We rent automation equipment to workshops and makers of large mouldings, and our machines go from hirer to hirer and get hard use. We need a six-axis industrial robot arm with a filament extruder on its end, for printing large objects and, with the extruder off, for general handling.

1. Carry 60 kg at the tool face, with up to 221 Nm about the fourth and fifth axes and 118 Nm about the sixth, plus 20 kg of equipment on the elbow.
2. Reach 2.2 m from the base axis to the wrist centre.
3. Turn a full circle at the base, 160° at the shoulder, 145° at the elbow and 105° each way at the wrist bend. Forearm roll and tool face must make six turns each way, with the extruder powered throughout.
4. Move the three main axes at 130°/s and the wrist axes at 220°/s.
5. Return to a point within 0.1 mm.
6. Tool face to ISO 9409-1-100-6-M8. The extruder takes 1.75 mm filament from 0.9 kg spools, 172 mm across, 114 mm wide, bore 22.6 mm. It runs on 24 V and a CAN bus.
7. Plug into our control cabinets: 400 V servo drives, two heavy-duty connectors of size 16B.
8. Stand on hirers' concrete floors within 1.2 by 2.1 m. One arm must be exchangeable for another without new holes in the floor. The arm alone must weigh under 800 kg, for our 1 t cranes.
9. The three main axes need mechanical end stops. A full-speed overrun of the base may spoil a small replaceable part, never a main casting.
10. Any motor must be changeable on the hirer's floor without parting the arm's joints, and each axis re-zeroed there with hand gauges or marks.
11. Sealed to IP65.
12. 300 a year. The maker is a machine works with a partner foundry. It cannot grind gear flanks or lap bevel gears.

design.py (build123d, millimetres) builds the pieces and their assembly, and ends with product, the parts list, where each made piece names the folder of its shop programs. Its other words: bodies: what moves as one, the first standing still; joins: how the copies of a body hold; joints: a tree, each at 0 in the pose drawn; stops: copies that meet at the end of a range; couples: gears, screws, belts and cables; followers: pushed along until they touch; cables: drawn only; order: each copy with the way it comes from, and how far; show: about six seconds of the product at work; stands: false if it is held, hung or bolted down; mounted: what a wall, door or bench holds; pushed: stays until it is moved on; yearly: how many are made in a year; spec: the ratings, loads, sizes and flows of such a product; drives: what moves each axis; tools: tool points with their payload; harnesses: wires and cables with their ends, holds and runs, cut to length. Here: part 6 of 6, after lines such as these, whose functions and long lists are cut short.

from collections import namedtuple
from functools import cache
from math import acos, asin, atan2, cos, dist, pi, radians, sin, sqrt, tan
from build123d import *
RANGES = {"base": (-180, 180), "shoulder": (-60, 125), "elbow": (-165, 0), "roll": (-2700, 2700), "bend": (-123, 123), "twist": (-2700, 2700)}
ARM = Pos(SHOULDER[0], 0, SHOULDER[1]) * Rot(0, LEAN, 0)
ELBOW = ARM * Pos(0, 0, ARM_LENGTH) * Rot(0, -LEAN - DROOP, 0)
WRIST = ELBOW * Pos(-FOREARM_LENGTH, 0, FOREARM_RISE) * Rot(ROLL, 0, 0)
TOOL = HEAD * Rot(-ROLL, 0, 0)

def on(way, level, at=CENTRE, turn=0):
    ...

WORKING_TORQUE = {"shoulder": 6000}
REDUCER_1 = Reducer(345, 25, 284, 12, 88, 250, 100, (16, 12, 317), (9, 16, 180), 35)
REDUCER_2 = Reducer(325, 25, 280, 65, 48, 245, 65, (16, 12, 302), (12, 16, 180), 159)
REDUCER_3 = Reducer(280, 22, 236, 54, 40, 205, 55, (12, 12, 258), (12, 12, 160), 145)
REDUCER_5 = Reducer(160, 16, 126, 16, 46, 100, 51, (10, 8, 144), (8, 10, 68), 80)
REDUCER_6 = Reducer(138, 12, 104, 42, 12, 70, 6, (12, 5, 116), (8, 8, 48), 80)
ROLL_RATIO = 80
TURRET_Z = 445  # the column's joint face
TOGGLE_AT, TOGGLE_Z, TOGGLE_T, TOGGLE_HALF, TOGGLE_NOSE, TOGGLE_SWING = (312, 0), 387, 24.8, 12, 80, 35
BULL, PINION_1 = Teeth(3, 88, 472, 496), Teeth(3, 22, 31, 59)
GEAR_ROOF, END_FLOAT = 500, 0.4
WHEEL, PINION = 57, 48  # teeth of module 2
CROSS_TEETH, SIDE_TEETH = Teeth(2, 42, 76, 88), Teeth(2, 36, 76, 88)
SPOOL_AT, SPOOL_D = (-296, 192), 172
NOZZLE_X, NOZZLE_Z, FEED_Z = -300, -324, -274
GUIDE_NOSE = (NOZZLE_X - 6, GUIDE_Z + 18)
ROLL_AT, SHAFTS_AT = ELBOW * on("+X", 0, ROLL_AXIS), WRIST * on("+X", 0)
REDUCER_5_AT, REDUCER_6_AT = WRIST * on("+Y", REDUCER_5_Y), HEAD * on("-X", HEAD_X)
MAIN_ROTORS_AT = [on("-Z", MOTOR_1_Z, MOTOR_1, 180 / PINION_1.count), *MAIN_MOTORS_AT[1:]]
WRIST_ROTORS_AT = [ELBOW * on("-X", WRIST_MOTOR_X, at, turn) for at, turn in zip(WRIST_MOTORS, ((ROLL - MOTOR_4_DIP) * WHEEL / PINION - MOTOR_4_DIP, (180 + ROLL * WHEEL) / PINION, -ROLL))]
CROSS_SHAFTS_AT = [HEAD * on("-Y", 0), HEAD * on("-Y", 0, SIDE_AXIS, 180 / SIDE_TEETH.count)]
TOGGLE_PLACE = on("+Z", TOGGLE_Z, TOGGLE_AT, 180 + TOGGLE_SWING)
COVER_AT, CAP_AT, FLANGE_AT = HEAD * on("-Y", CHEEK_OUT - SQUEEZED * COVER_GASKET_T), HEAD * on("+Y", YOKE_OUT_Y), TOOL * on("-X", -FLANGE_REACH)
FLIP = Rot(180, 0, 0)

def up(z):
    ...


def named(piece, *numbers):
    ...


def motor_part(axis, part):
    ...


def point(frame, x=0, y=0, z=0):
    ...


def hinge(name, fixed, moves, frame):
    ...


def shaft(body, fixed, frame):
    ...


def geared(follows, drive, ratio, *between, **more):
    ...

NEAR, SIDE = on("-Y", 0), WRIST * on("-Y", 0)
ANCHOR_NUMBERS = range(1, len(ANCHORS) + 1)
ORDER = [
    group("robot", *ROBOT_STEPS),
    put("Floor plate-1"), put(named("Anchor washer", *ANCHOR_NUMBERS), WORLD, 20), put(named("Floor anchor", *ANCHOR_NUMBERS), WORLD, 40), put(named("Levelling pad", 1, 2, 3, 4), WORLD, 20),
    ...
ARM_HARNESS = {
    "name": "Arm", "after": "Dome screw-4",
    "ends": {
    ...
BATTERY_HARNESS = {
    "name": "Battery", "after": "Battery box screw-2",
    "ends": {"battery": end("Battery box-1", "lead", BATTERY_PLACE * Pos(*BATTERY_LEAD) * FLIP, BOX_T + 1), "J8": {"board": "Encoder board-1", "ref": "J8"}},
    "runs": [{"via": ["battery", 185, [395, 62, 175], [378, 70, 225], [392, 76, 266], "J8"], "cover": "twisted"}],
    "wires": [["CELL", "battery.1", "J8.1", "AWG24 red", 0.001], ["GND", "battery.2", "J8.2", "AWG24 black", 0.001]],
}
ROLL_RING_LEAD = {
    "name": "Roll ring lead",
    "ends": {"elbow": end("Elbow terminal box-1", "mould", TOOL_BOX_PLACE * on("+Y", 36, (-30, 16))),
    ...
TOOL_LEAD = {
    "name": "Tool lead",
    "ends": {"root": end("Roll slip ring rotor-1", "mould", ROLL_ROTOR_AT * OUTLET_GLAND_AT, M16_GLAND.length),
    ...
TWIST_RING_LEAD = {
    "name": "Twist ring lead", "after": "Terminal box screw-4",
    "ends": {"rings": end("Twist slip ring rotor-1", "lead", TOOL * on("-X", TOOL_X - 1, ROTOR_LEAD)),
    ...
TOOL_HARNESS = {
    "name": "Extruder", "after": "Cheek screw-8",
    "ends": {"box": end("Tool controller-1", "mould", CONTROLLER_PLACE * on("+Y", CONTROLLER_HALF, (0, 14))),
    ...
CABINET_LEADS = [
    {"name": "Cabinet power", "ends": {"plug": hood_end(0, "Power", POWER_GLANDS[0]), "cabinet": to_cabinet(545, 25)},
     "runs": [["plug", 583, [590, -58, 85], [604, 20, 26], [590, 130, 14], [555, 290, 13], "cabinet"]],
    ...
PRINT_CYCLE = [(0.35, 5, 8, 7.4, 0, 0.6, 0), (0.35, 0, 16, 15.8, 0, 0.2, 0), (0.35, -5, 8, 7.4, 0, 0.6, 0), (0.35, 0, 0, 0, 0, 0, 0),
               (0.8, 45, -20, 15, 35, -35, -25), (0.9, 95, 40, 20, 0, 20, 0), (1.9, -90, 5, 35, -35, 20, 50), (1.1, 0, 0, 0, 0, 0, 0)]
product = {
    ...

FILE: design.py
    "joints": [
        hinge("base", "base", "column", up(TURRET_Z - 50)), hinge("shoulder", "column", "upper arm", ARM * NEAR), hinge("elbow", "upper arm", "elbow", ELBOW * on("+Y", 50)),
        hinge("roll", "elbow", "forearm", ROLL_AT * up(-180)), hinge("bend", "forearm", "head", WRIST * on("+Y", 0)), hinge("twist", "head", "flange", REDUCER_6_AT),
        shaft("centre gear", "column", up(GEAR_ROOF)), *(shaft(f"rotor {k}", body, at) for k, body, at in zip((1, 2, 3), ("column", "column", "elbow"), MAIN_ROTORS_AT)),
        *(shaft(f"rotor {k}", "elbow", at * FLIP) for k, at in zip((4, 5), WRIST_ROTORS_AT)), shaft("rotor 6", "forearm", SHAFTS_AT * up(35)), shaft("roll input", "elbow", ROLL_AT * up(-150)),
        shaft("drive tube", "forearm", SHAFTS_AT * up(48)), shaft("bend input", "forearm", REDUCER_5_AT), shaft("cross shaft", "forearm", CROSS_SHAFTS_AT[0] * up(48)),
        shaft("side shaft", "head", CROSS_SHAFTS_AT[1] * up(48)), shaft("twist input", "head", REDUCER_6_AT * up(-36)), shaft("spool", "flange", TOOL * on("-Y", 0, SPOOL_AT)),
        {**shaft("toggle", "base", TOGGLE_PLACE * up(TOGGLE_T / 2)), "range": [-2 * TOGGLE_SWING, 0]},  # the striker carries it over in the last 18 degrees
    ],
    "stops": [{"joint": "toggle", "at": at, "between": ["Stop toggle-1", "Base-1"]} for at in (-2 * TOGGLE_SWING, 0)],
    "followers": [{"joint": "toggle", "between": ["Stop toggle-1", "Striker-1", "Striker buffer-1"], "pushed": True}],
    # Each ratio holds with the other axes at rest. The wrist's trains pass axes 4 and 5, so motor 5 also follows axis 4, and motor 6 both
    "couples": [
        geared("centre gear", "base", -REDUCER_1.ratio, "Reducer 1 first stage-1", "Reducer 1 carrier-1", unit=True),
        geared("rotor 1", "centre gear", BULL.count / PINION_1.count, "Base pinion-1", "Bull wheel-1"),
        geared("rotor 2", "shoulder", -REDUCER_2.ratio, "Reducer 2 first stage-1", "Reducer 2 carrier-1", unit=True),
        geared("rotor 3", "elbow", -REDUCER_3.ratio, "Reducer 3 first stage-1", "Reducer 3 carrier-1", unit=True),
        geared("roll input", "roll", -ROLL_RATIO, "Reducer 4 wave generator-1", "Reducer 4 output-1", unit=True),
        geared("rotor 4", "roll input", -WHEEL / PINION, "Roll pinion-1", "Roll gear-1"),
        geared("bend input", "bend", -REDUCER_5.ratio, "Reducer 5 wave generator-1", "Reducer 5 output-1", unit=True),
        geared("drive tube", "bend input", -1, "Tube bevel-1", "Bend bevel-1"),
        geared("rotor 5", "drive tube", -WHEEL / PINION, "Bend pinion-1", "Bend gear-1"),
        geared("twist input", "twist", -REDUCER_6.ratio, "Reducer 6 wave generator-1", "Reducer 6 output-1", unit=True),
        geared("side shaft", "twist input", -1, "Cross shaft-2", "Twist bevel-1"),
        geared("cross shaft", "side shaft", -SIDE_TEETH.count / CROSS_TEETH.count, "Cross gear-1", "Side gear-1"),
        geared("rotor 6", "cross shaft", -1, "Shaft bevel-1", "Cross shaft-1"),
    ],
    # Rated and peak are the reducers' limits or what the motor gives through them at 85% (cycloidal) and 75% (strain wave), whichever is less.
    # The twist's motor turns with the bend as well as with the roll
    "drives": [
        {"joint": joint, "by": [motor_part(k, "stator"), motor_part(k, "rotor")], "rated": rated, "peak": peak, "speed": speed, "brake": True, **({"with": also} if also else {}),
         **({"working_limit": WORKING_TORQUE[joint]} if joint in WORKING_TORQUE else {})}
        for k, (joint, rated, peak, speed, also) in enumerate([
            ("base", 1960, 4900, 170, None), ("shoulder", 4590, 8800, 150, None), ("elbow", 1568, 3920, 165, None),
            ("roll", 285, 850, 265, None), ("bend", 268, 675, 250, "roll"), ("twist", 153, 395, 340, "roll")], 1)],
    "tools": [{"on": "Tool flange-1", "at": point(FLANGE_AT), "payload_kg": 60}],
    # The filament, which the feeder draws off the spool
    "cables": [{"d": 1.75, "finish": "white plastic", "through": [["flange", point(TOOL, SPOOL_AT[0] - SPOOL_D / 2 + 7, 0, SPOOL_AT[1] - 16), [0.1, 0, -1]],
                                                                  ["flange", point(TOOL, NOZZLE_X, 0, GUIDE_NOSE[1]), [0.25, 0, -1]]]}],
    "harnesses": [ARM_HARNESS, BATTERY_HARNESS, ROLL_RING_LEAD, TOOL_LEAD, TWIST_RING_LEAD, TOOL_HARNESS, *CABINET_LEADS],
    "order": ORDER,
    "show": [{"move": dict(zip(RANGES, angles)), "seconds": seconds} for seconds, *angles in PRINT_CYCLE],
    "stands": False,
    "mounted": ["Floor plate-1", *named("Floor anchor", *ANCHOR_NUMBERS)],
    "spec": {"grams": 645000 + 360000 + 5000,  # the arm; the floor plate with its pads and the extruder, which are estimates
             "volts": 400, "ip": 65, "hot": {"Hot end-1": 210}, "mates": [["Tool flange-1", "PCD 100"]],
             "loads": [{"on": "Tool flange-1", "newtons": 590, "way": [0, 0, -1], "at": point(FLANGE_AT, z=200)}, {"on": "Elbow housing-1", "newtons": 200, "way": [0, 0, -1]},
                       *({"joint": joint, "newton_metres": allowed} for joint, allowed in (("roll", 221), ("bend", 221), ("twist", 118)))]},
}
